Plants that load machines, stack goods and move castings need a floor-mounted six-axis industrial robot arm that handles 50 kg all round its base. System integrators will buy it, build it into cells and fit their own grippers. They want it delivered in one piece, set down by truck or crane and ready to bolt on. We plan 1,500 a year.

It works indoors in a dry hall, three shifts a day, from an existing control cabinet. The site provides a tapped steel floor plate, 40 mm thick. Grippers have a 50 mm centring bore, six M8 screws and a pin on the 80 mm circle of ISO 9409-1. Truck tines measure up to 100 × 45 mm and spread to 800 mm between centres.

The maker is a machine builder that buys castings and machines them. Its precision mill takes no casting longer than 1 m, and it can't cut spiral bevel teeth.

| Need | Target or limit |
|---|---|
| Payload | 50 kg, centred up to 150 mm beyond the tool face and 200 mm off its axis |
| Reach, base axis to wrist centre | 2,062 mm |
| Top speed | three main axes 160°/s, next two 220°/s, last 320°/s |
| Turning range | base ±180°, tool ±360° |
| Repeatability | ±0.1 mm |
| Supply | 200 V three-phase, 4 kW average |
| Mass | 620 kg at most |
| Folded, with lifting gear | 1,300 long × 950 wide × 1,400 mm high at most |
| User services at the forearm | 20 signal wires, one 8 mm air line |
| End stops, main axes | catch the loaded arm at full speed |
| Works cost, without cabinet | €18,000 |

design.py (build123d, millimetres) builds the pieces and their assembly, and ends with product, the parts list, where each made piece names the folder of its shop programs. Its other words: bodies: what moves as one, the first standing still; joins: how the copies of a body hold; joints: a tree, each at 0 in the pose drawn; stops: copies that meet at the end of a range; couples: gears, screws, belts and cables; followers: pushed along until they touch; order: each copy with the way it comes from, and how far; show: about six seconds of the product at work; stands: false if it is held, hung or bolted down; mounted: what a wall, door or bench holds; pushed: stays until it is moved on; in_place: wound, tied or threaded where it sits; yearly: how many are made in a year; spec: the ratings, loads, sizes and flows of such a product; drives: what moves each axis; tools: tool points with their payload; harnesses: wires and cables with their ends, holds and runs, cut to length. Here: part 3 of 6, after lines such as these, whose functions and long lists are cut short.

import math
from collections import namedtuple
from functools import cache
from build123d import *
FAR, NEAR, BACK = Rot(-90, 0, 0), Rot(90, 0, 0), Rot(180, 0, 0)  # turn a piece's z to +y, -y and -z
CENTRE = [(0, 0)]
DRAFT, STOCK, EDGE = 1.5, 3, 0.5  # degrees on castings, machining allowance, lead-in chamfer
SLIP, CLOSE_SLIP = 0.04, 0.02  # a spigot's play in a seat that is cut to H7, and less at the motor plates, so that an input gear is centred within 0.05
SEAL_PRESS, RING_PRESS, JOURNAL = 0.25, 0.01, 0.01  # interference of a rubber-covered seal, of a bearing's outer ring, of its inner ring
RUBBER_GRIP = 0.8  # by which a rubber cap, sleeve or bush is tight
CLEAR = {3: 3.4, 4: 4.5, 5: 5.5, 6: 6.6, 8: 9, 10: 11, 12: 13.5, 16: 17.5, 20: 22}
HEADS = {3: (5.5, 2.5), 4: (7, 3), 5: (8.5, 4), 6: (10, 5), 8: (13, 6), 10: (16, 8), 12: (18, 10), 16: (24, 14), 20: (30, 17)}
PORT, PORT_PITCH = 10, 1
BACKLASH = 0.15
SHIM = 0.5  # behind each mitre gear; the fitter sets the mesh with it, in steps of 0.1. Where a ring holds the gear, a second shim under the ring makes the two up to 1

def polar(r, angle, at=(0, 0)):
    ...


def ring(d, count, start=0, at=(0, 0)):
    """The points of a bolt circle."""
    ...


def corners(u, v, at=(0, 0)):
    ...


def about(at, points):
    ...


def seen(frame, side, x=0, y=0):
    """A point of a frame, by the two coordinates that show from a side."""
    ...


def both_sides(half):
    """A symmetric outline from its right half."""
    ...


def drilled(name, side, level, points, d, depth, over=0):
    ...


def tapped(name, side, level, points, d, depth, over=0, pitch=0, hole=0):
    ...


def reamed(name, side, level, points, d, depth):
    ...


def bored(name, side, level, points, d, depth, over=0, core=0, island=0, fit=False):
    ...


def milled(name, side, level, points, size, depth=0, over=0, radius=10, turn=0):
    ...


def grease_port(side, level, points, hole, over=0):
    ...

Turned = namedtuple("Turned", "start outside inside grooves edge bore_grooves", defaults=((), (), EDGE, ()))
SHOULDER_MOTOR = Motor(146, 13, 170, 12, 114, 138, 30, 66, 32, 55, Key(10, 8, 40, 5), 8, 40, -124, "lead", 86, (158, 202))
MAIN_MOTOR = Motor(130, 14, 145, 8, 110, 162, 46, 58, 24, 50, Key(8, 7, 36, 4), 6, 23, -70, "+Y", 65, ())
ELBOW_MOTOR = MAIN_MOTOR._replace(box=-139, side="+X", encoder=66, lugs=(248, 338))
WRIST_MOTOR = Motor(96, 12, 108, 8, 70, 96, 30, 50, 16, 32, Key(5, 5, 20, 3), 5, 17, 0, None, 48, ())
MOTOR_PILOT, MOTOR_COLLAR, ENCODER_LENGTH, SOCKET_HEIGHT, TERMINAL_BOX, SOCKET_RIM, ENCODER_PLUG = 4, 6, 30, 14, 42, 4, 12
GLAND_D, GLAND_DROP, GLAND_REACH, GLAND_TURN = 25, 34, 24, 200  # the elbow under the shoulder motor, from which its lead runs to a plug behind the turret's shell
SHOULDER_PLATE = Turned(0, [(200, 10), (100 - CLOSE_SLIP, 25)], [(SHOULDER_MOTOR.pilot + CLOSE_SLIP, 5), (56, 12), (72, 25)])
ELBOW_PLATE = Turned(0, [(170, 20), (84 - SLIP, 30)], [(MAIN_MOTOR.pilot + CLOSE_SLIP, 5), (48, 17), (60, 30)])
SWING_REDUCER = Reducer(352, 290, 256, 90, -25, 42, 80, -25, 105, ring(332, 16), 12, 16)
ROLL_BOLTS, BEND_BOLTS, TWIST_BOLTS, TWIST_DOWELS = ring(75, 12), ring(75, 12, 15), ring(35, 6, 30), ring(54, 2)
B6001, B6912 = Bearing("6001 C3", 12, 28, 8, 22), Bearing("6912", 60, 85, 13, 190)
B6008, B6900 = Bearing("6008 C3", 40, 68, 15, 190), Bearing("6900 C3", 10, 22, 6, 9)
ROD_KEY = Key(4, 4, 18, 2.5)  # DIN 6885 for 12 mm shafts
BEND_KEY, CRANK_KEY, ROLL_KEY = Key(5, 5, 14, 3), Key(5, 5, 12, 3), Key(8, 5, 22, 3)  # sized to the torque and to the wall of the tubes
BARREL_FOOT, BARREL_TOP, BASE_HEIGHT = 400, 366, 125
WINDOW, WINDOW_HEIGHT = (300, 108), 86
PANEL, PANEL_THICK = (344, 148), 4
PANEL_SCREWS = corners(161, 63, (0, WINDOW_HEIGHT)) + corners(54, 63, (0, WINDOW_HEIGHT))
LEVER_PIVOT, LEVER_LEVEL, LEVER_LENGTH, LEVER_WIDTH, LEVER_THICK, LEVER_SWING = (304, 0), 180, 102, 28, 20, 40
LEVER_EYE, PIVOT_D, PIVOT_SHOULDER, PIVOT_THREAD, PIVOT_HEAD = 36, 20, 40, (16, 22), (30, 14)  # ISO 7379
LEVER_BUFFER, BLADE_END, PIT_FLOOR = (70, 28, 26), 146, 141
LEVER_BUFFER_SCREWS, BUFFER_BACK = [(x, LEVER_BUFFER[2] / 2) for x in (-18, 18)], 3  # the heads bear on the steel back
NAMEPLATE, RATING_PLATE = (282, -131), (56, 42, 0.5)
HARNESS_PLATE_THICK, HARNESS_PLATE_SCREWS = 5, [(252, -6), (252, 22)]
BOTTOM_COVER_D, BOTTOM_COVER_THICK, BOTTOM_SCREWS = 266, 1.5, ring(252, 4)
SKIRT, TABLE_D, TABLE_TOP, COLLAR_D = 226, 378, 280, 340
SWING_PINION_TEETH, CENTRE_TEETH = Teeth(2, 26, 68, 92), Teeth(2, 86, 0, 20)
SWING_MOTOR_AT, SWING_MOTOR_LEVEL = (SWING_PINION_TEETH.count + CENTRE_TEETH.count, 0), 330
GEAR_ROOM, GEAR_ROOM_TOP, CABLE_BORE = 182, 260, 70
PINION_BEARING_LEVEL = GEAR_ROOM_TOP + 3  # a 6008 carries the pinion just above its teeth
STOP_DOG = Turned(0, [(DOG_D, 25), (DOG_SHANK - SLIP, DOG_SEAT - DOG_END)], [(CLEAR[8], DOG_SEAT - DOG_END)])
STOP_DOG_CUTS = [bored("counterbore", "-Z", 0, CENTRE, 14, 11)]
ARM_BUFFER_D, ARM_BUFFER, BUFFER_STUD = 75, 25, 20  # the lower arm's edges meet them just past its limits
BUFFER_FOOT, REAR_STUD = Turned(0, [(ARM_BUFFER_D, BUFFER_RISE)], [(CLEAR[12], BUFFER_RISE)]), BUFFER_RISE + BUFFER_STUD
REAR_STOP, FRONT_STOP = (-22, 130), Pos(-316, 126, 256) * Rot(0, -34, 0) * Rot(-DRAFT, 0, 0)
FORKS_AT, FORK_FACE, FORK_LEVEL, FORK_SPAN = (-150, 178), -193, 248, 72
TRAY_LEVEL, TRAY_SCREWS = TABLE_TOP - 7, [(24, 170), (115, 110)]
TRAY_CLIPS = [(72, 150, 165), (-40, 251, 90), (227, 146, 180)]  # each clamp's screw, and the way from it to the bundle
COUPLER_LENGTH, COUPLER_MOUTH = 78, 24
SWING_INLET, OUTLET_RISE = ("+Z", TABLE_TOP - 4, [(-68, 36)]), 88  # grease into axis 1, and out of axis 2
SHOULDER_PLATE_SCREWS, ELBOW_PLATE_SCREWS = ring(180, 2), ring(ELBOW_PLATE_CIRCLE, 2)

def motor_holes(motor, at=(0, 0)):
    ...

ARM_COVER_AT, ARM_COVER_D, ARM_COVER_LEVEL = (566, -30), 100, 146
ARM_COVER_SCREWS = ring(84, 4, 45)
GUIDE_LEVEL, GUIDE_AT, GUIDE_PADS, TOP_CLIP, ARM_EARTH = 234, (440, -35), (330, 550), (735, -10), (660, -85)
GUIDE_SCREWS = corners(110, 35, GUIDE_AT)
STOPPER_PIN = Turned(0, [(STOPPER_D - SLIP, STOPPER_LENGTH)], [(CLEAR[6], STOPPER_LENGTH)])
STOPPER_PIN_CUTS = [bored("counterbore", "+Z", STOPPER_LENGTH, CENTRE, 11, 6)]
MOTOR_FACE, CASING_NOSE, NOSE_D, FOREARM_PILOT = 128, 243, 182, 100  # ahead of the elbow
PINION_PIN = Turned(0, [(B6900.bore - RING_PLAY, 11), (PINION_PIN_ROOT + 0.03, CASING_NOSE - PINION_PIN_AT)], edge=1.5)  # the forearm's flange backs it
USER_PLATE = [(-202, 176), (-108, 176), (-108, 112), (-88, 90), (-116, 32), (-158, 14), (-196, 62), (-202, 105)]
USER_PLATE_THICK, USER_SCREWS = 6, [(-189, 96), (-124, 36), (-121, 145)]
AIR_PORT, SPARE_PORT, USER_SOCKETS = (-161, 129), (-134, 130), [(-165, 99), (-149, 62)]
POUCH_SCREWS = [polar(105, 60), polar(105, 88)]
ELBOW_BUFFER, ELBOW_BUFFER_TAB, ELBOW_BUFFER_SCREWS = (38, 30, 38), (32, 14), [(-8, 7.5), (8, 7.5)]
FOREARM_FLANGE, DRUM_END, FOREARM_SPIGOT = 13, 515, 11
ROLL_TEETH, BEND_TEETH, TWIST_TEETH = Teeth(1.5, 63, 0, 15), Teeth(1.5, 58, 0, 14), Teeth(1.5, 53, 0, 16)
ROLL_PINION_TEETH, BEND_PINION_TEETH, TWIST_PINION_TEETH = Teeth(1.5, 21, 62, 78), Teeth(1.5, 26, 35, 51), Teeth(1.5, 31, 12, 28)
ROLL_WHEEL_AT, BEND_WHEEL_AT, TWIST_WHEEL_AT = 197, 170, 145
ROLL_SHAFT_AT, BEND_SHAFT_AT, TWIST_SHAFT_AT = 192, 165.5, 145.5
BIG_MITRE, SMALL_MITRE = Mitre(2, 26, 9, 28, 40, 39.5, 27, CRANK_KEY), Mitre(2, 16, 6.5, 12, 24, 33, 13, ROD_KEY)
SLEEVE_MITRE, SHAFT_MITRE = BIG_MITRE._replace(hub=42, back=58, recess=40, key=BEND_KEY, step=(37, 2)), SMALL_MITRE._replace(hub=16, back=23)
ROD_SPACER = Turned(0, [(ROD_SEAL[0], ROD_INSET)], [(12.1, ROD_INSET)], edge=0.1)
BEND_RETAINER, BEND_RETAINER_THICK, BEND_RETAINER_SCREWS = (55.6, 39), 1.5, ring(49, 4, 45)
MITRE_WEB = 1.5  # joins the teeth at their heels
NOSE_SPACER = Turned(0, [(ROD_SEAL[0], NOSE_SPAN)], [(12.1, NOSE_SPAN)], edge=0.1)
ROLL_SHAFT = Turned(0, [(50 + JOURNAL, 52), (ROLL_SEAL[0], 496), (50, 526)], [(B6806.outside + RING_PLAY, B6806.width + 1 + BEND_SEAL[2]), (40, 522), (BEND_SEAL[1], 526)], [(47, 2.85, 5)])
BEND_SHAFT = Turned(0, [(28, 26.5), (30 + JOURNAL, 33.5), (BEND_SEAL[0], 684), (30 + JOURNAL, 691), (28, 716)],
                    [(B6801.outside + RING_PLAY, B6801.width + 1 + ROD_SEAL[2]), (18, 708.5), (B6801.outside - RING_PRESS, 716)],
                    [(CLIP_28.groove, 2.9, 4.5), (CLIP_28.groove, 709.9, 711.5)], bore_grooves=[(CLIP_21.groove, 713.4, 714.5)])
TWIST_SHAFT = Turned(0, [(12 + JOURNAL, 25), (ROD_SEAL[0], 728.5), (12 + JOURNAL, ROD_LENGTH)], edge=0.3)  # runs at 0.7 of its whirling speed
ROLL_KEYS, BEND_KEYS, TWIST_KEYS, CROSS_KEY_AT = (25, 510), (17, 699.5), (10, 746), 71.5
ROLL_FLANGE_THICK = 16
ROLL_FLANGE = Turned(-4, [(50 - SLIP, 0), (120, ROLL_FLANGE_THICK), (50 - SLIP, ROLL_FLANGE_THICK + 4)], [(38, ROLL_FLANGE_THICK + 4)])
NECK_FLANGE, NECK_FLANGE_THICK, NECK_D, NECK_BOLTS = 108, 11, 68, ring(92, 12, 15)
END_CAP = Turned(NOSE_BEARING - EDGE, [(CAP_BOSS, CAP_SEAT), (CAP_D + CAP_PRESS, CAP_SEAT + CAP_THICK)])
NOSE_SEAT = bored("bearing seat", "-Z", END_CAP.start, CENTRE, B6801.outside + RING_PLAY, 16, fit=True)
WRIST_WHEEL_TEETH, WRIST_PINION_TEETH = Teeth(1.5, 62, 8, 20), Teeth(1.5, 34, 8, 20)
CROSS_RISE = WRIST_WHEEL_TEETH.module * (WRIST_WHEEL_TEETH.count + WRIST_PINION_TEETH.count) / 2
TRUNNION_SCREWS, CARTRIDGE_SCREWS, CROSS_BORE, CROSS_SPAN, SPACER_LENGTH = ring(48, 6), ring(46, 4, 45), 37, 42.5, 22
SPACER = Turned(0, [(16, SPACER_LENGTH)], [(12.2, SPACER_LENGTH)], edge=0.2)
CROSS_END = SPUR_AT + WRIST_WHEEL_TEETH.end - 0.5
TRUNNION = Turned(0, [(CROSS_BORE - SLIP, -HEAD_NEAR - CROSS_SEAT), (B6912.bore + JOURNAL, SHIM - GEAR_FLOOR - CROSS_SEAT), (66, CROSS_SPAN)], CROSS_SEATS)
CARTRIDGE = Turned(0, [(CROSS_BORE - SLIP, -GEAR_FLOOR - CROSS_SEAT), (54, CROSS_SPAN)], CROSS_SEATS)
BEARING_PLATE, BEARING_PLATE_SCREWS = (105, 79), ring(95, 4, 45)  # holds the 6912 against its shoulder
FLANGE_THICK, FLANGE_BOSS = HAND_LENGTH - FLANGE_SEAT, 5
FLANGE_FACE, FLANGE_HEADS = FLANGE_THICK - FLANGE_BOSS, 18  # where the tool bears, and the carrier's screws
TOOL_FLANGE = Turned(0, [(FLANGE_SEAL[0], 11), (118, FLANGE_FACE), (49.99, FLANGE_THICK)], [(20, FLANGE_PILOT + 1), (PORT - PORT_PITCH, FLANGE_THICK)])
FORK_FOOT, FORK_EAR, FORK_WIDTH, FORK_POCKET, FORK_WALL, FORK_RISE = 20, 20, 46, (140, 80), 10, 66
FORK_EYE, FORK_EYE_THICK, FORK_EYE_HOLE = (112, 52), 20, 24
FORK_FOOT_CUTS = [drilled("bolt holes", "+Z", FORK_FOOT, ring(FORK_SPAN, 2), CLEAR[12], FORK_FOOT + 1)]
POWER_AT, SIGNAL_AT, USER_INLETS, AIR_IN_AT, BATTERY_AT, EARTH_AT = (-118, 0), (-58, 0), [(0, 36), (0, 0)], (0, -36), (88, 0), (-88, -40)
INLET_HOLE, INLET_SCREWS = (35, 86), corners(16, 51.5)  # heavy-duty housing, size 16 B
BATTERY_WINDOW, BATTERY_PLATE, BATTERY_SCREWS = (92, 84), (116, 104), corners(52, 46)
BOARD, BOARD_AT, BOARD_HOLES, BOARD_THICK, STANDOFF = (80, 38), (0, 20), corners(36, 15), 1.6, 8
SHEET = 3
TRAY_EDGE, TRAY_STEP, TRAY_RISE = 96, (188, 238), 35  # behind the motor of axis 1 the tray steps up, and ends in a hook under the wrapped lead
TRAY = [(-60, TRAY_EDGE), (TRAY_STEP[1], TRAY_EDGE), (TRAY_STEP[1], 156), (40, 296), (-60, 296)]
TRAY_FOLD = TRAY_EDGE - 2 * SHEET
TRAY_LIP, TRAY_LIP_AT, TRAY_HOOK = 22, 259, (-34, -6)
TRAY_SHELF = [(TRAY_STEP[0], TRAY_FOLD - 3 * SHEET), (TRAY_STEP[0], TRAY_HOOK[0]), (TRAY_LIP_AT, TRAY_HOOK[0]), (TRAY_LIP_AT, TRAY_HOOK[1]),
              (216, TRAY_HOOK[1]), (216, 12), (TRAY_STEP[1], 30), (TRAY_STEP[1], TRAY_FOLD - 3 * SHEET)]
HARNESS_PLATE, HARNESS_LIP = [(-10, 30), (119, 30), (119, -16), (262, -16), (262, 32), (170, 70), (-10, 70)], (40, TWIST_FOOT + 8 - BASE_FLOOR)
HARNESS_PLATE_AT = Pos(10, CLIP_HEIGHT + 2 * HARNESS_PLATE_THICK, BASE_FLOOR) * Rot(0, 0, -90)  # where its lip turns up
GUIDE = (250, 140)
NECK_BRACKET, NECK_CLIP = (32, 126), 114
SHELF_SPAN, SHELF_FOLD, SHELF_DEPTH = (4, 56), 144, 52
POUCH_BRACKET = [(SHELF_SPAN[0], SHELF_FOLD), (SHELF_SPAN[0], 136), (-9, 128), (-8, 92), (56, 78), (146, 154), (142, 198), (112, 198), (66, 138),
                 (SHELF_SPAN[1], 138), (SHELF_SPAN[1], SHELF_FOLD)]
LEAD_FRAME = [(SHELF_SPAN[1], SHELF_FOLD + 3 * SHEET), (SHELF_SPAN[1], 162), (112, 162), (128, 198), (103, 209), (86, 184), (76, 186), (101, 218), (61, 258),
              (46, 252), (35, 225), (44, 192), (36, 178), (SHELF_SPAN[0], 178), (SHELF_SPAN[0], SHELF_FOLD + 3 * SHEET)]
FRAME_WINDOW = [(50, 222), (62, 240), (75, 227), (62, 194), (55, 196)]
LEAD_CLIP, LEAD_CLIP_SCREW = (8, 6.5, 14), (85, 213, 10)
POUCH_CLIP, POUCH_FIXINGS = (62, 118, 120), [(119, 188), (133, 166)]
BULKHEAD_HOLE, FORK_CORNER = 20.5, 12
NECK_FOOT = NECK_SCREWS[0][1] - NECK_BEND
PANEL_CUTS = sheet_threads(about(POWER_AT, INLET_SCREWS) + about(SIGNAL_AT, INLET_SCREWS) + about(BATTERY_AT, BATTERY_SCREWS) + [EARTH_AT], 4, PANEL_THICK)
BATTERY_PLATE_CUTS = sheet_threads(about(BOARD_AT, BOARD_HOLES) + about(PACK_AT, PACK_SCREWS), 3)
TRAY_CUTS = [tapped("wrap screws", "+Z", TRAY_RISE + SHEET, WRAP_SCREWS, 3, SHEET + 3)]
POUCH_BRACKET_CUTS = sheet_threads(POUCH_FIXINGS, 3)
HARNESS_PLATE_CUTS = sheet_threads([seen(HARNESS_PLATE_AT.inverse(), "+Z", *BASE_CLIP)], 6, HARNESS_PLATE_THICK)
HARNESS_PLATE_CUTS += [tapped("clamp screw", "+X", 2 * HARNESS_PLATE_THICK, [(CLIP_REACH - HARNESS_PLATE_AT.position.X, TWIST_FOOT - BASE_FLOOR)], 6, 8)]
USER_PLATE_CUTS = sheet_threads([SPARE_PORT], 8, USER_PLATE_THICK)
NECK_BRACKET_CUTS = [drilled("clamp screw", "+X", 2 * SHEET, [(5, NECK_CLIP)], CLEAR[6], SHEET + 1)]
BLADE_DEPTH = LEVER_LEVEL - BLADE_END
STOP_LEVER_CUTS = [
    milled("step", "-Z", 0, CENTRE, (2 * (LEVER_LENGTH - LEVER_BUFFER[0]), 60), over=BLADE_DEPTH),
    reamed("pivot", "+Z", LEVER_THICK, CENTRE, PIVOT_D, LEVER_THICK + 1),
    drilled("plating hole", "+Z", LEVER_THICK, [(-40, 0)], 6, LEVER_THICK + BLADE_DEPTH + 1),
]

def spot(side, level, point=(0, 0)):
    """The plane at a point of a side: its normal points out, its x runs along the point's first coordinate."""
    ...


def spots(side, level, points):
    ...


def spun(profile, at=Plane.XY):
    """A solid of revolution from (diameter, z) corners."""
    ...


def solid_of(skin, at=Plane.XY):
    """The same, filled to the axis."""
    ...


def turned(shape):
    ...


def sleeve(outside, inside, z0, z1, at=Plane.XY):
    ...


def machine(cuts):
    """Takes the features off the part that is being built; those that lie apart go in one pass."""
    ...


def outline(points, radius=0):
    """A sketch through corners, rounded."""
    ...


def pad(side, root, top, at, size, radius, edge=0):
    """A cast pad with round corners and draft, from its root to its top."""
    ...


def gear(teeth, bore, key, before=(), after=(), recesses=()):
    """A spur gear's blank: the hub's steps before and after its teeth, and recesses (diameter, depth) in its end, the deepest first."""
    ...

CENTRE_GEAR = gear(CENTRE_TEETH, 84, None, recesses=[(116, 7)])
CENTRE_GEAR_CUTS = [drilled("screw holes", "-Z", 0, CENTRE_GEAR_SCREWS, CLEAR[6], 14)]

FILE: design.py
SWING_JOURNAL = SWING_MOTOR_LEVEL - MOTOR_COLLAR - PINION_BEARING_LEVEL
SWING_HUB = [(38, SWING_JOURNAL - B6008.width - 1), (B6008.bore + JOURNAL, SWING_JOURNAL), (46, SWING_PINION_TEETH.start)]
SWING_PINION = gear(SWING_PINION_TEETH, MAIN_MOTOR.shaft, MAIN_MOTOR.key, SWING_HUB, recesses=[(33, 11)])
ROLL_PINION = gear(ROLL_PINION_TEETH, WRIST_MOTOR.shaft, WRIST_MOTOR.key, [(27, ROLL_PINION_TEETH.start)], recesses=[(20, 50), (B6900.outside - RING_PRESS, B6900.width)])
BEND_PINION, TWIST_PINION = (gear(t, WRIST_MOTOR.shaft, WRIST_MOTOR.key, [(26, t.start)]) for t in (BEND_PINION_TEETH, TWIST_PINION_TEETH))
ROLL_WHEEL = gear(ROLL_TEETH, 50, ROLL_KEY, after=[(62, CASING_NOSE - FOREARM_SPIGOT - ROLL_WHEEL_AT)])
BEND_WHEEL = gear(BEND_TEETH, 28, BEND_KEY, after=[(37, ROLL_SHAFT_AT - BEND_WHEEL_AT)])
TWIST_WHEEL = gear(TWIST_TEETH, 12, ROD_KEY, after=[(SMALL_MITRE.hub, BEND_SHAFT_AT - SHIM - TWIST_WHEEL_AT)])
WRIST_WHEEL, WRIST_PINION = (gear(t, 12, ROD_KEY, [(SMALL_MITRE.hub, t.start)]) for t in (WRIST_WHEEL_TEETH, WRIST_PINION_TEETH))
COLLAR, THIN_COLLAR = 4, 3
SWING_COLLAR, WRIST_COLLAR = Turned(0, [(32, COLLAR)], [(CLEAR[6], COLLAR)]), Turned(0, [(19.6, COLLAR)], [(CLEAR[5], COLLAR)], edge=0.2)
ROD_COLLAR = Turned(0, [(18, THIN_COLLAR)], [(CLEAR[4], THIN_COLLAR)], edge=0.3)


def half_tooth(module, count, r):
    """Half the angle that a 20 degree involute tooth fills at the radius r."""
    pitch, pressure = module * count / 2, math.radians(20)
    roll = math.acos(min(pitch * math.cos(pressure) / r, 1))
    return math.degrees((math.pi - BACKLASH) * module / (4 * pitch) + math.tan(pressure) - pressure - math.tan(roll) + roll)


def tooth_gap(module, count, floor=1):
    """The gap between two teeth, about +x; floor narrows its root."""
    pitch = module * count / 2
    root, tip = pitch - 1.25 * module, pitch + 1.1 * module
    foot = max(pitch * math.cos(math.radians(20)), root) + 0.1 * module
    flank = [polar(r, (180 / count - half_tooth(module, count, r)) * (floor if r == root else 1)) for r in (root, foot, (foot + tip) / 2, tip)]
    other = [(x, -y) for x, y in flank]
    with BuildSketch() as gap:
        with BuildLine():
            Polyline(other[1], other[0], flank[0], flank[1])
            ThreePointArc(*flank[1:])
            Line(flank[3], other[3])
            ThreePointArc(*other[1:])
        make_face()
    return gap.sketch.face()


def keyway_top(bore, key):
    return bore / 2 + key.height - key.sunk + 0.3


def keyway(bore, key, z0, z1):
    return Solid.make_box(keyway_top(bore, key), key.width, z1 - z0, Plane((0, -key.width / 2, z0)))


def spur_gear(spec):
    teeth, bore, length = spec.teeth, spec.blank.inside[0][0], spec.blank.inside[-1][1]
    gap = Solid.extrude(Pos(0, 0, teeth.start - 1) * tooth_gap(teeth.module, teeth.count), (0, 0, teeth.end - teeth.start + 2))
    with BuildPart() as wheel:
        add(turned(spec.blank))
        with PolarLocations(0, teeth.count, 180 / teeth.count):
            add(gap, mode=Mode.SUBTRACT)
        if spec.key:
            add(keyway(bore, spec.key, 0, length), mode=Mode.SUBTRACT)
    return wheel.part


def mitre_form(spec):
    """A straight mitre gear's tooth gap on its back cone; the apex is the origin."""
    return Plane((0, 0, spec.module * spec.count), (1, 0, -1), (1, 0, 1)).location * tooth_gap(spec.module, spec.count * math.sqrt(2), 0.9).outer_wire()


def mitre_toe(spec):
    return 1 - spec.face * math.sqrt(2) / (spec.module * spec.count)


def mitre_gaps(spec):
    ends = [mitre_form(spec).transform_geometry(Matrix([[f, 0, 0, 0], [0, f, 0, 0], [0, 0, f, 0]])) for f in (1.25, mitre_toe(spec) - 0.05)]
    gap = Solid.make_loft(ends, ruled=True).split(Plane.XY.offset(mitre_rim(spec)[4][1] - MITRE_WEB), Keep.BOTTOM)
    return [Rot(0, 0, (k + 0.5) * 360 / spec.count) * gap for k in range(spec.count)]


def mitre_rim(spec):
    """The blank from its bore at the toe, over the tips, to its hub."""
    r, toe = spec.module * spec.count / 2, mitre_toe(spec)
    tip, heel = ((2 * r + h * math.sqrt(2), r - h / math.sqrt(2)) for h in (spec.module, -2.4 * spec.module))
    inner = min(spec.recess, toe * (r + 1.7 * spec.module / math.sqrt(2)))
    mouth = 2 * (2 * r * toe - inner)
    d, length = spec.step or (spec.hub, 0)
    hub = dict.fromkeys([(spec.hub, heel[1]), (spec.hub, spec.back - length), (d, spec.back - length), (d, spec.back)])
    return [(mouth, spec.recess), (mouth, inner), (tip[0] * toe, tip[1] * toe), tip, (tip[0], heel[1]), *hub]


def mitre_gear(spec):
    with BuildPart() as wheel:
        add(spun([(spec.bore, spec.recess), *mitre_rim(spec), (spec.bore, spec.back)]))
        chamfer(wheel.edges().group_by(Axis.Z)[-1], EDGE)
        add(mitre_gaps(spec), mode=Mode.SUBTRACT)
        add(keyway(spec.bore, spec.key, 0, spec.back), mode=Mode.SUBTRACT)
    return wheel.part


def make_centre_gear():
    with BuildPart() as wheel:
        add(spur_gear(CENTRE_GEAR))
        machine(CENTRE_GEAR_CUTS)
    return wheel.part


def make_swing_pinion():
    return spur_gear(SWING_PINION)


def make_roll_pinion():
    return spur_gear(ROLL_PINION)


def make_bend_pinion():
    return spur_gear(BEND_PINION)


def make_twist_pinion():
    return spur_gear(TWIST_PINION)


def make_roll_wheel():
    return spur_gear(ROLL_WHEEL)


def make_bend_wheel():
    return spur_gear(BEND_WHEEL)


def make_twist_wheel():
    return spur_gear(TWIST_WHEEL)


def make_wrist_wheel():
    return spur_gear(WRIST_WHEEL)


def make_wrist_pinion():
    return spur_gear(WRIST_PINION)


def make_big_mitre():
    return mitre_gear(BIG_MITRE)


def make_sleeve_mitre():
    return mitre_gear(SLEEVE_MITRE)


def make_small_mitre():
    return mitre_gear(SMALL_MITRE)


def make_swing_collar():
    return turned(SWING_COLLAR)


def make_wrist_collar():
    return turned(WRIST_COLLAR)


def make_rod_collar():
    return turned(ROD_COLLAR)


def make_bearing_spacer():
    return turned(SPACER)


def make_rod_spacer():
    return turned(ROD_SPACER)


def make_nose_spacer():
    return turned(NOSE_SPACER)


def make_pinion_pin():
    return turned(PINION_PIN)


def key_seats(d, key, places):
    return [milled("key seats", "+X", d / 2, [(0, z) for z in places], (key.width, key.length), key.sunk, 0.5, key.width / 2)]


def end_thread(side, level):
    return tapped("end screw", side, level, CENTRE, 4, 10)


def plate_cuts(plate, motor, screws):
    thick = plate.outside[0][1]
    return [drilled("motor screws", "-Z", 0, motor_holes(motor), CLEAR[motor.screw], thick + 1), drilled("plate screws", "-Z", 0, screws, CLEAR[6], thick + 1)]


ROLL_SHAFT_CUTS, BEND_SHAFT_CUTS = key_seats(50, ROLL_KEY, ROLL_KEYS), key_seats(28, BEND_KEY, BEND_KEYS)
TWIST_SHAFT_CUTS, CROSS_SHAFT_CUTS = key_seats(12, ROD_KEY, TWIST_KEYS), key_seats(12, ROD_KEY, [CROSS_KEY_AT])
TWIST_SHAFT_THREADS, CROSS_SHAFT_THREAD = [end_thread("-Z", 0), end_thread("+Z", TWIST_SHAFT.outside[-1][1])], end_thread("+Z", CROSS_END)
CROSS_SHAFT_DISH = bored("run-out of the teeth", "-Z", SHAFT_MITRE.recess, CENTRE, 22, 0, 3)
SHOULDER_PLATE_CUTS = plate_cuts(SHOULDER_PLATE, SHOULDER_MOTOR, SHOULDER_PLATE_SCREWS) + [drilled("way to the outlet", "-Z", 0, [(0, -OUTLET_RISE)], CLEAR[12], 16)]
ELBOW_PLATE_CUTS = plate_cuts(ELBOW_PLATE, ELBOW_MOTOR, ELBOW_PLATE_SCREWS)
ROLL_FLANGE_CUTS = [
    drilled("carrier screws", "+Z", ROLL_FLANGE_THICK, ROLL_BOLTS, CLEAR[6], ROLL_FLANGE_THICK + 1),
    bored("counterbores", "+Z", ROLL_FLANGE_THICK, ROLL_BOLTS, 11, 7),
    tapped("wrist screws", "+Z", ROLL_FLANGE_THICK, NECK_BOLTS, 6, 11),
]
TRUNNION_CUTS = [drilled("screw holes", "+Z", CROSS_SPAN, TRUNNION_SCREWS, CLEAR[4], 27), bored("counterbores", "+Z", CROSS_SPAN, TRUNNION_SCREWS, 8, 4)]
CARTRIDGE_CUTS = [drilled("screw holes", "+Z", CROSS_SPAN, CARTRIDGE_SCREWS, CLEAR[4], 5)]
TOOL_FLANGE_CUTS = [
    drilled("carrier screws", "+Z", FLANGE_THICK, TWIST_BOLTS, CLEAR[6], FLANGE_THICK + 1),
    bored("counterbores", "+Z", FLANGE_THICK, TWIST_BOLTS, 11, FLANGE_THICK - FLANGE_HEADS),
    grease_port("+Z", FLANGE_THICK, CENTRE, 12),
    tapped("tool screws", "+Z", FLANGE_FACE, ring(80, 6, 30), 8, 11, hole=13.5),
    reamed("large pin hole", "+Z", FLANGE_FACE, [(40, 0)], 8, 10),
    reamed("small pin hole", "+Z", FLANGE_FACE, [(-40, 0)], 6, 10),
    reamed("carrier dowels", "-Z", 0, TWIST_DOWELS, 8, 12),
]
FLANGE_MARK = drilled("zero mark", "-Y", -TOOL_FLANGE.outside[1][0] / 2, [(0, 19)], 5, 4)
CABLE_TUBE_AT = BASE_HEIGHT + SWING_REDUCER.rear
TUBE_FLANGE, TUBE_BORE, TUBE_GROOVES, TUBE_SCREWS = 6, 60, (9, 169), ring(80, 3, 60)
CABLE_TUBE = Turned(-TUBE_FLANGE, [(90, 0), (CABLE_BORE - 0.1, TABLE_TOP - CABLE_TUBE_AT)], [(TUBE_BORE, TABLE_TOP - CABLE_TUBE_AT)], [(65.2, z - 2, z + 2) for z in TUBE_GROOVES], 1.5)
CABLE_TUBE_CUTS = [drilled("screw holes", "-Z", -TUBE_FLANGE, TUBE_SCREWS, CLEAR[4], TUBE_FLANGE + 1)]


def turned_and_milled(shape, cuts):
    with BuildPart() as piece:
        add(turned(shape))
        machine(cuts)
    return piece.part


def make_stop_dog():
    return turned_and_milled(STOP_DOG, STOP_DOG_CUTS)


def make_buffer_foot():
    return turned(BUFFER_FOOT)


def make_stopper_pin():
    return turned_and_milled(STOPPER_PIN, STOPPER_PIN_CUTS)


def make_cable_tube():
    return turned_and_milled(CABLE_TUBE, CABLE_TUBE_CUTS)

def make_roll_shaft():
    return turned_and_milled(ROLL_SHAFT, ROLL_SHAFT_CUTS)


def make_bend_shaft():
    return turned_and_milled(BEND_SHAFT, BEND_SHAFT_CUTS)


def make_twist_shaft():
    return turned_and_milled(TWIST_SHAFT, TWIST_SHAFT_CUTS + TWIST_SHAFT_THREADS)


def make_end_cap():
    with BuildPart() as cap:
        add(turned(END_CAP))
        machine([NOSE_SEAT])
    return cap.part


def make_cross_shaft():
    """A mitre gear cut on its own shaft; z runs from the apex."""
    rim, journal = mitre_rim(SHAFT_MITRE)[2:], B6001.bore + JOURNAL
    with BuildPart() as shaft:
        add(solid_of([*rim, (journal, SHAFT_MITRE.back), (journal, CROSS_END)]))
        chamfer(shaft.edges().group_by(Axis.Z)[-1], 0.3)
        add(mitre_gaps(SHAFT_MITRE), mode=Mode.SUBTRACT)
        machine([CROSS_SHAFT_DISH, *CROSS_SHAFT_CUTS, CROSS_SHAFT_THREAD])
    return shaft.part


def make_shoulder_plate():
    return turned_and_milled(SHOULDER_PLATE, SHOULDER_PLATE_CUTS)


def make_elbow_plate():
    return turned_and_milled(ELBOW_PLATE, ELBOW_PLATE_CUTS)


def make_roll_flange():
    return turned_and_milled(ROLL_FLANGE, ROLL_FLANGE_CUTS)


def make_trunnion():
    return turned_and_milled(TRUNNION, TRUNNION_CUTS)


def make_cartridge():
    return turned_and_milled(CARTRIDGE, CARTRIDGE_CUTS)


def make_tool_flange():
    return turned_and_milled(TOOL_FLANGE, [*TOOL_FLANGE_CUTS, FLANGE_MARK])


# ======== Sheet, plate and tube


def make_panel():  # x is the base's y, y its z
    with BuildPart() as panel:
        with BuildSketch():
            RectangleRounded(*PANEL, 8)
            with Locations(about((0, -WINDOW_HEIGHT), PANEL_SCREWS)):
                Circle(CLEAR[6] / 2, mode=Mode.SUBTRACT)
            with Locations(POWER_AT, SIGNAL_AT):
                RectangleRounded(*INLET_HOLE, 3, mode=Mode.SUBTRACT)
            with Locations(*USER_INLETS, AIR_IN_AT):
                Circle(BULKHEAD_HOLE / 2, mode=Mode.SUBTRACT)
            with Locations(BATTERY_AT):
                RectangleRounded(*BATTERY_WINDOW, 4, mode=Mode.SUBTRACT)
        extrude(amount=PANEL_THICK)
        machine(PANEL_CUTS)
    return panel.part


def make_bottom_cover():  # keeps the harness off the floor
    with BuildPart() as cover:
        with BuildSketch():
            Circle(BOTTOM_COVER_D / 2)
            with Locations(BOTTOM_SCREWS):
                Circle(CLEAR[5] / 2, mode=Mode.SUBTRACT)
        extrude(amount=BOTTOM_COVER_THICK)
    return cover.part


def make_harness_plate():  # carries the harness's first two clamps in through the rear window
    edge, screws = ([seen(HARNESS_PLATE_AT.inverse(), "+Z", *p) for p in points] for points in (HARNESS_PLATE, HARNESS_PLATE_SCREWS))
    width, height = HARNESS_LIP
    with BuildPart() as plate:
        with BuildSketch():
            add(outline(edge, 6))
            Rectangle(16, width, align=(Align.MAX, Align.CENTER))
            with Locations(screws):
                Circle(CLEAR[6] / 2, mode=Mode.SUBTRACT)
        extrude(amount=HARNESS_PLATE_THICK)
        extrude(Plane.XZ * bend_section(height, HARNESS_PLATE_THICK), width / 2, both=True)
        machine(HARNESS_PLATE_CUTS)
    return plate.part


def make_battery_plate():
    with BuildPart() as plate:
        with BuildSketch():
            RectangleRounded(*BATTERY_PLATE, 6)
            with Locations(BATTERY_SCREWS):
                Circle(CLEAR[4] / 2, mode=Mode.SUBTRACT)
        extrude(amount=SHEET)
        machine(BATTERY_PLATE_CUTS)
    return plate.part


def make_battery_board():
    with BuildPart() as board:
        with BuildSketch():
            Rectangle(*BOARD)
            with Locations(BOARD_HOLES):
                Circle(1.6, mode=Mode.SUBTRACT)
        extrude(amount=BOARD_THICK)
    return board.part


def lever_outline():
    with BuildSketch() as sketch:
        Rectangle(LEVER_LENGTH, LEVER_WIDTH, align=(Align.MAX, Align.CENTER))
        Circle(LEVER_EYE / 2)
        fillet(sketch.vertices().group_by(Axis.X)[1], 16)
        fillet(sketch.vertices().group_by(Axis.X)[0], 2)
    return sketch.sketch


def make_stop_lever():
    with BuildPart() as lever:
        extrude(Pos(0, 0, -BLADE_DEPTH) * lever_outline(), BLADE_DEPTH + LEVER_THICK)
        machine(STOP_LEVER_CUTS)
    return lever.part


def make_arm_cover():
    with BuildPart() as cover:
        with BuildSketch():
            Circle(ARM_COVER_D / 2)
            with Locations(ARM_COVER_SCREWS):
                Circle(CLEAR[4] / 2, mode=Mode.SUBTRACT)
        extrude(amount=SHEET)
    return cover.part


def make_bearing_plate():
    with BuildPart() as plate:
        with BuildSketch():
            Circle(BEARING_PLATE[0] / 2)
            Circle(BEARING_PLATE[1] / 2, mode=Mode.SUBTRACT)
            with Locations((0, CROSS_RISE)):
                Circle(CARTRIDGE.outside[1][0] / 2 + 1, mode=Mode.SUBTRACT)
            with Locations(BEARING_PLATE_SCREWS):
                Circle(CLEAR[4] / 2, mode=Mode.SUBTRACT)
        extrude(amount=SHEET)
    return plate.part


def make_bend_retainer():
    with BuildPart() as plate:
        with BuildSketch():
            Circle(BEND_RETAINER[0] / 2)
            Circle(BEND_RETAINER[1] / 2, mode=Mode.SUBTRACT)
            with Locations(BEND_RETAINER_SCREWS):
                Circle(CLEAR[3] / 2, mode=Mode.SUBTRACT)
        extrude(amount=BEND_RETAINER_THICK)
    return plate.part


def make_cable_guide():  # shuts the core's window in the lower arm, and carries the harness
    with BuildPart() as guide:
        with BuildSketch():
            RectangleRounded(*GUIDE, 12)
            with Locations([(x - GUIDE_AT[0], z - GUIDE_AT[1]) for x, z in GUIDE_SCREWS]):
                Circle(CLEAR[6] / 2, mode=Mode.SUBTRACT)
        extrude(amount=SHEET)
    return guide.part


def make_user_plate():
    with BuildPart() as plate:
        with BuildSketch() as sketch:
            add(outline(USER_PLATE))
            fillet(sketch.vertices().sort_by(Axis.Y)[:-2], 16)
            fillet(sketch.vertices().group_by(Axis.Y)[-1], 45)
            with Locations(USER_SCREWS):
                Circle(CLEAR[4] / 2, mode=Mode.SUBTRACT)
            with Locations(AIR_PORT, *USER_SOCKETS):
                Circle(BULKHEAD_HOLE / 2, mode=Mode.SUBTRACT)
        extrude(amount=USER_PLATE_THICK)
        machine(USER_PLATE_CUTS)
    return plate.part


def bend_section(length, thick=SHEET):
    """A flange that turns up from a sheet which ends at the origin, seen along the bend. Its inner radius is the sheet's thickness."""
    r = 2 * thick
    with BuildSketch() as section:
        with BuildLine():
            CenterArc((0, r), r, -90, 90)
            Polyline((r, r), (r, length), (thick, length), (thick, r))
            CenterArc((0, r), thick, 0, -90)
            Line((0, thick), (0, 0))
        make_face()
    return section.sketch


def step_section(rise):
    """A sheet that ends at the origin turns up, and level again after that rise, three thicknesses further on."""
    with BuildSketch() as section:
        add(bend_section(rise - SHEET))
        with Locations((3 * SHEET, rise + SHEET)):
            add(bend_section(rise - SHEET), rotation=180)
    return section.sketch


def tray_plate():
    with BuildSketch() as plate:
        add(outline(TRAY))
        fillet(plate.vertices().sort_by_distance((TRAY_STEP[1], TRAY_EDGE))[1:], 8)
        add(outline([(x, y) for x, way in zip(TRAY_STEP, (1, -1)) for y in (TRAY_EDGE, TRAY_FOLD)[::way]]))
        with Locations(TRAY_SCREWS):
            Circle(CLEAR[8] / 2, mode=Mode.SUBTRACT)
        with Locations(REAR_STOP):
            Circle(CLEAR[12] / 2, mode=Mode.SUBTRACT)
        with Locations([clip[:2] for clip in TRAY_CLIPS]):
            Circle(CLEAR[6] / 2, mode=Mode.SUBTRACT)
    return plate.sketch


def tray_shelf():
    with BuildSketch() as shelf:
        add(outline(TRAY_SHELF))
        fillet([v for v in shelf.vertices() if v.X < TRAY_LIP_AT and v.Y < TRAY_SHELF[0][1]], 6)
    return shelf.sketch


def make_cable_tray():
    with BuildPart() as tray:
        extrude(tray_plate(), SHEET)
        extrude(Plane((TRAY_STEP[1], TRAY_FOLD, 0), (0, -1, 0), (-1, 0, 0)) * step_section(TRAY_RISE), TRAY_STEP[1] - TRAY_STEP[0], dir=(-1, 0, 0))
        extrude(Pos(0, 0, TRAY_RISE) * tray_shelf(), SHEET)
        extrude(Pos(TRAY_LIP_AT, TRAY_HOOK[0], TRAY_RISE) * (Plane.XZ * bend_section(TRAY_LIP)), TRAY_HOOK[1] - TRAY_HOOK[0], dir=(0, 1, 0))
        machine(TRAY_CUTS)
    return tray.part


def make_neck_bracket():
    width, height = NECK_BRACKET
    with BuildPart() as bracket:
        with BuildSketch():
            Rectangle(NECK_FOOT + 9, width, align=(Align.MAX, Align.CENTER))
            with Locations((-NECK_FOOT, -8), (-NECK_FOOT, 8)):
                Circle(CLEAR[6] / 2, mode=Mode.SUBTRACT)
        extrude(amount=SHEET)
        extrude(Plane.XZ * bend_section(height), width / 2, both=True)
        machine(NECK_BRACKET_CUTS)
    return bracket.part


def pouch_arm():
    with BuildSketch() as arm:
        add(outline(POUCH_BRACKET))
        fillet([v for v in arm.vertices() if abs(v.Y - SHELF_FOLD) > 1], 4)
        with Locations(*POUCH_SCREWS, POUCH_CLIP[:2]):
            Circle(CLEAR[6] / 2, mode=Mode.SUBTRACT)
    return arm.sketch


def lead_frame():
    with BuildSketch() as frame:
        add(outline(LEAD_FRAME))
        fillet(frame.vertices().sort_by(Axis.Y)[2:], 3)
        add(outline(FRAME_WINDOW, 3), mode=Mode.SUBTRACT)
        with Locations(LEAD_CLIP_SCREW[:2]):
            Circle(CLEAR[6] / 2, mode=Mode.SUBTRACT)
    return frame.sketch


def make_pouch_bracket():
    with BuildPart() as bracket:
        extrude(pouch_arm(), SHEET)
        extrude(Plane((SHELF_SPAN[0], SHELF_FOLD, SHEET), (0, 1, 0), (-1, 0, 0)) * step_section(SHELF_DEPTH), SHELF_SPAN[1] - SHELF_SPAN[0], dir=(1, 0, 0))
        extrude(Pos(0, 0, -SHELF_DEPTH) * lead_frame(), SHEET)
        machine(POUCH_BRACKET_CUTS)
    return bracket.part


def make_fork_foot():
    """Its shoulders keep the full width up to the pocket's floor, where the bending is greatest."""
    half, floor, top = FORK_SPAN / 2 + FORK_EAR, FORK_RISE - FORK_POCKET[1] / 2, FORK_RISE + FORK_POCKET[1] / 2 - FORK_CORNER
    with BuildPart() as foot:
        with BuildSketch() as sketch:
            add(outline(both_sides([(half, -FORK_EAR), (half, floor), (FORK_WIDTH / 2, FORK_RISE - FORK_WALL), (FORK_WIDTH / 2, top)])))
            fillet(sketch.vertices().sort_by(Axis.Y)[:-2], FORK_EAR)
        extrude(amount=FORK_FOOT)
        machine(FORK_FOOT_CUTS)
    return foot.part


def make_fork_pocket():
    with BuildPart() as pocket:
        with BuildSketch():
            RectangleRounded(*FORK_POCKET, FORK_CORNER)
            RectangleRounded(FORK_POCKET[0] - 2 * FORK_WALL, FORK_POCKET[1] - 2 * FORK_WALL, FORK_CORNER - FORK_WALL, mode=Mode.SUBTRACT)
        extrude(amount=FORK_WIDTH / 2, both=True)
    return pocket.part


def make_fork_eye():
    length, height = FORK_EYE
    with BuildPart() as eye:
        with BuildSketch() as sketch:
            add(outline([(-length / 2, 0), (length / 2, 0), (length / 4, height), (-length / 4, height)]))
            fillet(sketch.vertices().group_by(Axis.Y)[-1], 20)
            with Locations((0, height / 2)):
                Circle(FORK_EYE_HOLE / 2, mode=Mode.SUBTRACT)
        extrude(amount=FORK_EYE_THICK)
    return eye.part


# ======== Bought units and standard parts


@cache
def screw(d, length):
    """ISO 4762 cap screw."""
    head, socket = HEADS[d]
    with BuildPart() as part:
        add(solid_of([(d - 0.8, -length), (d, 0.4 - length), (d, 0), (head, 0), (head, 0.9 * d), (head - 0.2 * d, d)]))
        with BuildSketch(Plane.XY.offset(d)):
            RegularPolygon(socket / 2, 6, major_radius=False)
        extrude(amount=-0.55 * d, mode=Mode.SUBTRACT)
    return part.part


@cache
def button_screw(d, length):
    """ISO 7380."""
    with BuildPart() as part:
        add(solid_of([(d - 0.8, -length), (d, 0.4 - length), (d, 0), *((d * across, d * z) for across, z in ((1.9, 0), (1.9, 0.08), (1.72, 0.22), (1.32, 0.42), (0.76, 0.55)))]))
        add(hexagon(HEADS[d - 1][1], 0.2 * d, d), mode=Mode.SUBTRACT)
    return part.part


@cache
def washer(bore, outside, thick):
    with BuildPart() as part:
        add(sleeve(outside, bore, 0, thick))
    return part.part


@cache
def dowel(d, length):
    return turned(Turned(0, [(d, length)]))


def race(pitch, ball, z):
    """The ring that a bearing's balls and cage fill."""
    return Solid.make_torus(pitch / 2, ball / 2, Plane.XY.offset(z))


def ball_track(bearing):
    return (bearing.bore + bearing.outside) / 2, 0.28 * (bearing.outside - bearing.bore), bearing.width / 2


@cache
def bearing_balls(bearing):
    return race(*ball_track(bearing))


@cache
def bearing_ring(bearing, outer):
    pitch, ball, middle = ball_track(bearing)
    with BuildPart() as part:
        add(sleeve(*((bearing.outside, pitch + 0.6 * ball) if outer else (pitch - 0.6 * ball, bearing.bore)), 0, bearing.width))
        add(race(pitch, ball + 0.02, middle), mode=Mode.SUBTRACT)
    return part.part


@cache
def lip_seal(shaft, outside, width):
    """Its back on z = 0; the open side faces the grease."""
    wall, web = min(2, (outside - shaft) / 8), min(2.5, width / 3)
    with BuildPart() as part:
        add(spun([(shaft + 2 * wall, 0), (outside + SEAL_PRESS, 0), (outside + SEAL_PRESS, width), (outside - 2 * wall, width), (outside - 2 * wall, web),
                  (shaft + 3.5 * wall, web), (shaft + 3 * wall, width - wall), (shaft, width - wall), (shaft, width - 2 * wall)]))
    return part.part


def o_ring(bore, cord):
    with BuildPart() as part:
        Torus((bore + cord) / 2, cord / 2)
    return part.part


@cache
def circlip(clip):
    """A ring as it sits in its DIN 471 or DIN 472 groove; its lugs or turns are left out"""
    inner, outer = sorted((clip.groove / 2, clip.groove / 2 + clip.rim))
    with BuildPart() as part:
        with BuildSketch():
            Circle(outer)
            Circle(inner, mode=Mode.SUBTRACT)
            with Locations((-clip.groove / 2, 0)):
                Rectangle(4 * (outer - inner), clip.shaft / 8, mode=Mode.SUBTRACT)
        extrude(amount=clip.thick)
    return part.part


@cache
def parallel_key(key):
    """DIN 6885 A, lying along z, its underside on x = 0."""
    with BuildPart() as part:
        with BuildSketch(Plane.YZ):
            SlotOverall(key.length, key.width, rotation=90)
        extrude(amount=key.height)
    return part.part


def keyed(d, key, z):
    return Pos(d / 2 - key.sunk, 0, z)


def hexagon(across, z0, z1):
    with BuildPart() as part:
        with BuildSketch(Plane.XY.offset(z0)):
            RegularPolygon(across / 2, 6, major_radius=False)
        extrude(amount=z1 - z0)
    return part.part


@cache
def grease_plug():
    with BuildPart() as part:
        add(sleeve(PORT, 0, -8, 0))
        add(hexagon(5, -4, 0), mode=Mode.SUBTRACT)
    return part.part


@cache
def grease_nipple():
    with BuildPart() as part:
        add(solid_of([(PORT, -5.5), (PORT, 1), (6, 4), (4.5, 7), (6.5, 8.5), (6.5, 9.5), (4, 11)]))
        add(hexagon(11, 0, 3.5))
    return part.part


def flange_plug():
    """DIN 910 M10x1."""
    with BuildPart() as part:
        add(solid_of([(PORT, -8), (PORT, 0), (14, 0), (14, 3)]))
        add(hexagon(10, 3, 9))
    return part.part


def pivot_screw():
    (thread, length), (head, high) = PIVOT_THREAD, PIVOT_HEAD
    top = PIVOT_SHOULDER + high
    with BuildPart() as part:
        add(turned(Turned(-length, [(thread, 0), (PIVOT_D - SLIP, PIVOT_SHOULDER), (head, top)])))
        add(hexagon(10, top - 8, top), mode=Mode.SUBTRACT)
    return part.part


@cache
def lever_buffer():
    """Its back on y = 0."""
    with BuildPart() as part:
        with BuildSketch():
            RectangleRounded(*LEVER_BUFFER[:2], 2, align=(Align.CENTER, Align.MAX))
        extrude(amount=LEVER_BUFFER[2])
        with Locations(spots("-Y", -LEVER_BUFFER[1], LEVER_BUFFER_SCREWS)):
            CounterBoreHole(CLEAR[5] / 2, 5, LEVER_BUFFER[1] - BUFFER_BACK)
    return part.part


@cache
def elbow_buffer():
    """Its back on y = 0 is bent over the lug's top."""
    with BuildPart() as part:
        with BuildSketch(Plane.XY.offset(BUFFER_BACK)):
            RectangleRounded(*ELBOW_BUFFER[:2], 2, align=(Align.CENTER, Align.MAX))
        extrude(amount=-ELBOW_BUFFER[2])
        with BuildSketch():
            Rectangle(*ELBOW_BUFFER_TAB, align=(Align.CENTER, Align.MIN))
            with Locations(ELBOW_BUFFER_SCREWS):
                Circle(CLEAR[5] / 2, mode=Mode.SUBTRACT)
        extrude(amount=BUFFER_BACK)
    return part.part


def rating_plate():
    with BuildPart() as part:
        with BuildSketch():
            RectangleRounded(*RATING_PLATE[:2], 2)
        extrude(amount=RATING_PLATE[2])
    return part.part


def arm_buffer(stud_length):
    with BuildPart() as part:
        add(sleeve(ARM_BUFFER_D, 0, 0, ARM_BUFFER))
        fillet(part.edges().sort_by(Axis.Z)[-1], 5)
        add(sleeve(12, 0, -stud_length, 0))
    return part.part


@cache
def tube_bush():
    """Keeps the harness off the cable tube's rim; its collar stands above what runs on the table."""
    with BuildPart() as bush:
        add(turned(Turned(-12, [(TUBE_BORE + RUBBER_GRIP, 0), (CABLE_BORE - 2, 8)], [(42, 8)], edge=0)))
        fillet(bush.edges().filter_by(GeomType.CIRCLE).group_by(SortBy.RADIUS)[0], 8)
    return bush.part


def gland_knee(motor):
    return spot("+X", motor.flange / 2 + GLAND_DROP, (0, motor.box)).location * Rot(0, 0, GLAND_TURN)


def elbow_gland():
    """Its stem runs down z into the motor, its cap nut along x."""
    with BuildPart() as gland:
        Sphere(GLAND_D / 2 + 1)
        add(sleeve(GLAND_D, 0, -GLAND_DROP - 5, 0))
        add(Rot(0, 90, 0) * turned(Turned(0, [(GLAND_D - 2, 14), (GLAND_D + 1, GLAND_REACH)], edge=2)))
    return gland.part


def motor_sockets(motor):
    """The mouths of a motor's power socket or gland, and of its encoder socket: planes whose normals point out."""
    if not motor.side:
        return spot("-Z", -motor.length - SOCKET_HEIGHT, (motor.flange / 2 - 11, 0)), spot("-Z", -motor.length - ENCODER_LENGTH - 10)
    signal = spot("+X", motor.encoder / 2 + 12, (0, -motor.length - ENCODER_LENGTH / 2))
    if motor.side == "lead":
        return Plane(gland_knee(motor) * Pos(GLAND_REACH, 0, 0) * Rot(0, 90, 0)), signal
    if motor.side == "+X":
        return spot("+X", motor.flange / 2 + motor.plug + SOCKET_RIM + SOCKET_HEIGHT, (0, motor.box)), signal
    return spot(motor.side, int(motor.side[0] + "1") * (TERMINAL_BOX / 2 + SOCKET_HEIGHT), (motor.flange / 2 + motor.plug // 2 + SOCKET_RIM, motor.box)), signal


def socket(d, mouth):
    return solid_of([(d, -SOCKET_HEIGHT - 2), (d, 0), (d - 3, 0), (d - 3, -1)], mouth)


def plug_tail(d, angled):
    """Where the cable leaves a round plug that is screwed onto a socket's mouth at the origin."""
    return Pos(round(1.75 * d), 0, round(0.9 * d)) * Rot(0, 90, 0) if angled else Pos(0, 0, 18 + 1.5 * d)


@cache
def round_plug(d, angled):
    tail = plug_tail(d, angled)
    length = max(tail.position)
    with BuildPart() as part:
        with BuildSketch(Plane.XY.offset(-8)):  # fluted coupling nut
            Circle(0.6 * d + 0.5)
            with PolarLocations(0.6 * d + 1, 12):
                Circle(1.2, mode=Mode.SUBTRACT)
        extrude(amount=12)
        add(solid_of([(d, -length), (d, -0.7 * d), (0.7 * d + 1, -0.6 * d), (0.7 * d + 1, -1), (0.7 * d - 1, 0)], Plane(tail)))
        if angled:
            add(turned(Turned(0, [(d + 2, round(1.5 * d) + 1)], (), (), 0.1 * d)))
        add(sleeve(d, 0, -8, 0), mode=Mode.SUBTRACT)
    return part.part


def lead_coupler():
    """The M40 socket on the end of the shoulder motor's lead, its mouth on z = 0."""
    d = SHOULDER_MOTOR.plug
    with BuildPart() as coupler:
        add(turned(Turned(-COUPLER_LENGTH, [(0.7 * d + 1, 0.6 * d - COUPLER_LENGTH), (d, -SOCKET_HEIGHT)], edge=1)))
        add(socket(d, Plane.XY))
    return coupler.part


def motor_body(motor, z0, z1):
    """A length of a motor's housing, with the gland, or the terminal box and socket, if they lie in it."""
    r = motor.flange / 2
    with BuildPart() as body:
        with BuildSketch(Plane.XY.offset(z0)):
            if motor.side:
                Circle(r)
                with PolarLocations(r, 16, 11.25):
                    Rectangle(5, 0.12 * r, mode=Mode.SUBTRACT)
            else:
                Rectangle(motor.flange - 2, motor.flange - 2)
                with Locations(corners(r - 4, r - 4)):
                    RectangleRounded(27, 27, 7, mode=Mode.SUBTRACT)
        extrude(amount=z1 - z0)
        boxed = z0 < motor.box < z1 and motor.side != "lead"
        if z0 < motor.box < z1 and not boxed:
            add(gland_knee(motor) * elbow_gland())
        if boxed:
            add(pad("+X", r - 8, r + motor.plug + 2 * SOCKET_RIM, (0, motor.box), (TERMINAL_BOX, max(TERMINAL_BOX - 4, motor.plug + SOCKET_RIM)), 5, 3))
            add(sleeve(motor.flange + 1, 0, z1, 0), mode=Mode.SUBTRACT)
        if boxed or not motor.side and z0 == -motor.length:
            add(socket(motor.plug, motor_sockets(motor)[0]))
    return body.part


def stator_span(motor):
    return motor.brake - motor.length + 8, -motor.plate - 2, round(0.8 * motor.flange) - 2 * (not motor.side)


def motor_bearings(motor):
    return [Pos(0, 0, -motor.plate / 2), Pos(0, 0, motor.brake - motor.length - 7)]


@cache
def motor_balls(motor, play=0):
    return race(motor.shaft + 8, 0.3 * motor.shaft + play, 0)


def motor_races(motor):
    return [place * motor_balls(motor, 0.02) for place in motor_bearings(motor)]


@cache
def motor_frame(motor):
    z0, z1, d = stator_span(motor)
    with BuildPart() as frame:
        with BuildSketch():
            RectangleRounded(motor.flange, motor.flange, motor.screw)
            with Locations(motor_holes(motor)):
                Circle(CLEAR[motor.screw] / 2, mode=Mode.SUBTRACT)
        extrude(amount=-motor.plate)
        add(turned(Turned(-1, [(motor.pilot, MOTOR_PILOT)])))
        add(motor_body(motor, motor.brake - motor.length, -motor.plate))
        for angle in motor.lugs:  # ribs with lifting eyes
            with BuildSketch(Plane(Rot(0, 0, angle) * NEAR * Pos(motor.flange / 2, (z0 + z1) / 2))):
                add(outline([(-6, -46), (5, -46), (5, -30), (15, -22), (15, -2), (5, 6), (5, 46), (-6, 46)], 3))
                with Locations((7, -12)):
                    Circle(4, mode=Mode.SUBTRACT)
            extrude(amount=4, both=True)
        if not motor.side:
            add(pad("-Y", 2 - motor.flange / 2, -motor.flange / 2, (10, -34), (28, 16), 2))  # label pad
        add(solid_of([(d, z0 - 8), (d, z1), (motor.shaft + 6.06, z1), (motor.shaft + 6.06, MOTOR_PILOT)]), mode=Mode.SUBTRACT)
        add(motor_races(motor), mode=Mode.SUBTRACT)
    return frame.part


@cache
def motor_stator(motor):
    z0, z1, d = stator_span(motor)
    bore = motor.rotor + 1
    with BuildPart() as stator:
        add(sleeve(d, bore, z0 + 8, z1 - 8))
        add(sleeve(d - 8, bore + 4, z0, z1))  # end windings
    return stator.part


@cache
def motor_brake(motor):
    end = -motor.length
    with BuildPart() as brake:
        add(motor_body(motor, end, end + motor.brake - 3))
        add(sleeve(0.85 * motor.flange, 0, end + 1, end + motor.brake))
        if motor.side:
            add([sleeve(9, 0, -4, 1, spot("+Z", end, p)) for p in ring(0.8 * motor.flange, 4, 45)])  # tie screws
            add(sleeve(motor.flange - 6, motor.flange - 14, end - 3, end + 1))  # rim and ribs of the end shield
            with BuildSketch(Plane.XY.offset(end)):
                with PolarLocations(motor.encoder / 2 + 11, 4):
                    Rectangle((motor.flange - motor.encoder) / 2 - 16, 4, align=(Align.MIN, Align.CENTER))
            extrude(amount=-3)
        add([sleeve(motor.shaft + 6.06, 0, end, end + motor.brake), sleeve(0.6 * motor.flange + 2, 0, end + 11.7, end + 16.3)], mode=Mode.SUBTRACT)
        add(motor_races(motor), mode=Mode.SUBTRACT)
    return brake.part


@cache
def motor_encoder(motor):
    end = -motor.length
    with BuildPart() as encoder:
        add(turned(Turned(end - ENCODER_LENGTH, [(motor.encoder - 4, end - 8), (motor.encoder, end)], (), (), 1.5)))
        if motor.side:  # a foot with four screws, and a raised lid with its label pad
            add(turned(Turned(end - 6, [(motor.encoder + 20, end)], edge=1)))
            add(pins(6, end - 9, end - 5, ring(motor.encoder + 10, 4, 45)))
            add(pad("-Z", end - 5, end - ENCODER_LENGTH - 3, (motor.encoder / 8 + 2, 0), (0.75 * motor.encoder, 0.7 * motor.encoder), 5, 2))
            add(pad("-Z", end - ENCODER_LENGTH, end - ENCODER_LENGTH - 4, (0, 0), (15, 28), 2))
        add(socket(ENCODER_PLUG, motor_sockets(motor)[1]))
        add(sleeve(motor.encoder - 12, 0, end - ENCODER_LENGTH + 6, end), mode=Mode.SUBTRACT)
    return encoder.part


@cache
def motor_rotor(motor):
    (z0, z1, _), end = stator_span(motor), -motor.length
    steps = [(motor.encoder - 18, end - 12), (8, end + 1), (motor.shaft + 6, end + 12), (0.6 * motor.flange, end + 16), (motor.shaft + 6, z0 + 8),
             (motor.rotor, z1 - 8), (motor.shaft + 6, MOTOR_COLLAR), (motor.shaft - 0.02, motor.reach)]  # code disc, brake disc, magnets, shaft
    with BuildPart() as rotor:
        add(turned(Turned(end - 14, steps)))
        add(keyed(motor.shaft, motor.key, motor.reach - 3 - motor.key.length / 2) * parallel_key(motor.key))
        add([sleeve(motor.tap, 0, motor.reach - 3 * motor.tap, motor.reach), *motor_races(motor)], mode=Mode.SUBTRACT)
    return rotor.part


def disc_zone(reducer):
    """Where the two cycloidal discs lie, between the main bearings."""
    length = reducer.out - reducer.rear
    return reducer.rear + round(0.3 * length), reducer.rear + round(0.62 * length)


def pins(d, z0, z1, points):
    return [sleeve(d, 0, z0, z1, spot("+Z", 0, p)) for p in points]


def reducer_case(reducer, groove=None, slip=SLIP):
    z0, z1 = disc_zone(reducer)
    z0, z1, run = max(z0, reducer.back + 2), min(z1, reducer.front - 2), reducer.carrier + 0.04
    with BuildPart() as case:
        add(turned(Turned(reducer.back, [(reducer.body - slip, 0), (reducer.flange, reducer.thick), (reducer.body, reducer.front)],
                          [(run, z0 + 0.05), (reducer.carrier - 6, z1 - 0.05), (run, reducer.front)])))
        add(pins(CLEAR[reducer.screw], 0, reducer.thick, reducer.holes), mode=Mode.SUBTRACT)
        if reducer.sunk:
            with BuildSketch(Plane.XY.offset(reducer.thick)):
                with Locations([Pos(p) * Rot(0, 0, math.degrees(math.atan2(p[1], p[0]))) * Pos(10, 0) for p in reducer.holes]):
                    SlotCenterToCenter(20, 22)
            extrude(amount=-reducer.sunk, mode=Mode.SUBTRACT)
        if groove:
            add(sleeve(*groove), mode=Mode.SUBTRACT)
    return case.part


def pillars(reducer, play=0):
    """The three posts that join a carrier's halves through the discs."""
    with BuildSketch() as posts:
        Circle(reducer.carrier / 2 - 15 + play)
        Circle(reducer.bore / 2 + 22 - play, mode=Mode.SUBTRACT)
        with PolarLocations(reducer.carrier / 4, 3):
            Rectangle(reducer.carrier / 2, 0.24 * reducer.carrier - 2 * play, mode=Mode.SUBTRACT)
    return posts.sketch


def crank_points(reducer):
    return ring(reducer.bore + 0.28 * reducer.carrier, 3)


def reducer_carrier(reducer, bore, threads=(), through=(), screw_d=0, extra=None, cranks=False):
    """The output: two plates on the main bearings. threads: (size, depth, points) in its face."""
    z0, z1 = disc_zone(reducer)
    with BuildPart() as carrier:
        add(turned(Turned(reducer.rear, [(reducer.carrier - SLIP, z0), (reducer.carrier - 8, z1), (reducer.carrier - SLIP, reducer.out)])))
        if cranks:
            add(sleeve(reducer.carrier, 0, z0, z1), mode=Mode.SUBTRACT)
            extrude(Pos(0, 0, z0) * pillars(reducer), z1 - z0)
            add(pins(0.1 * reducer.carrier, z0 - 10, z1 + 6, crank_points(reducer)), mode=Mode.SUBTRACT)
            add(pins(0.28 * reducer.carrier + 2, reducer.rear + 3, z0 - 9, crank_points(reducer)), mode=Mode.SUBTRACT)
        if extra:
            add(extra)
        add(solid_of(bore), mode=Mode.SUBTRACT)
        for d, depth, points in threads:
            add(pins(d, reducer.out - depth, reducer.out + 20 * (points == CENTRE), points), mode=Mode.SUBTRACT)
        if through:
            add(pins(CLEAR[screw_d], reducer.rear, reducer.out, through), mode=Mode.SUBTRACT)
    return carrier.part
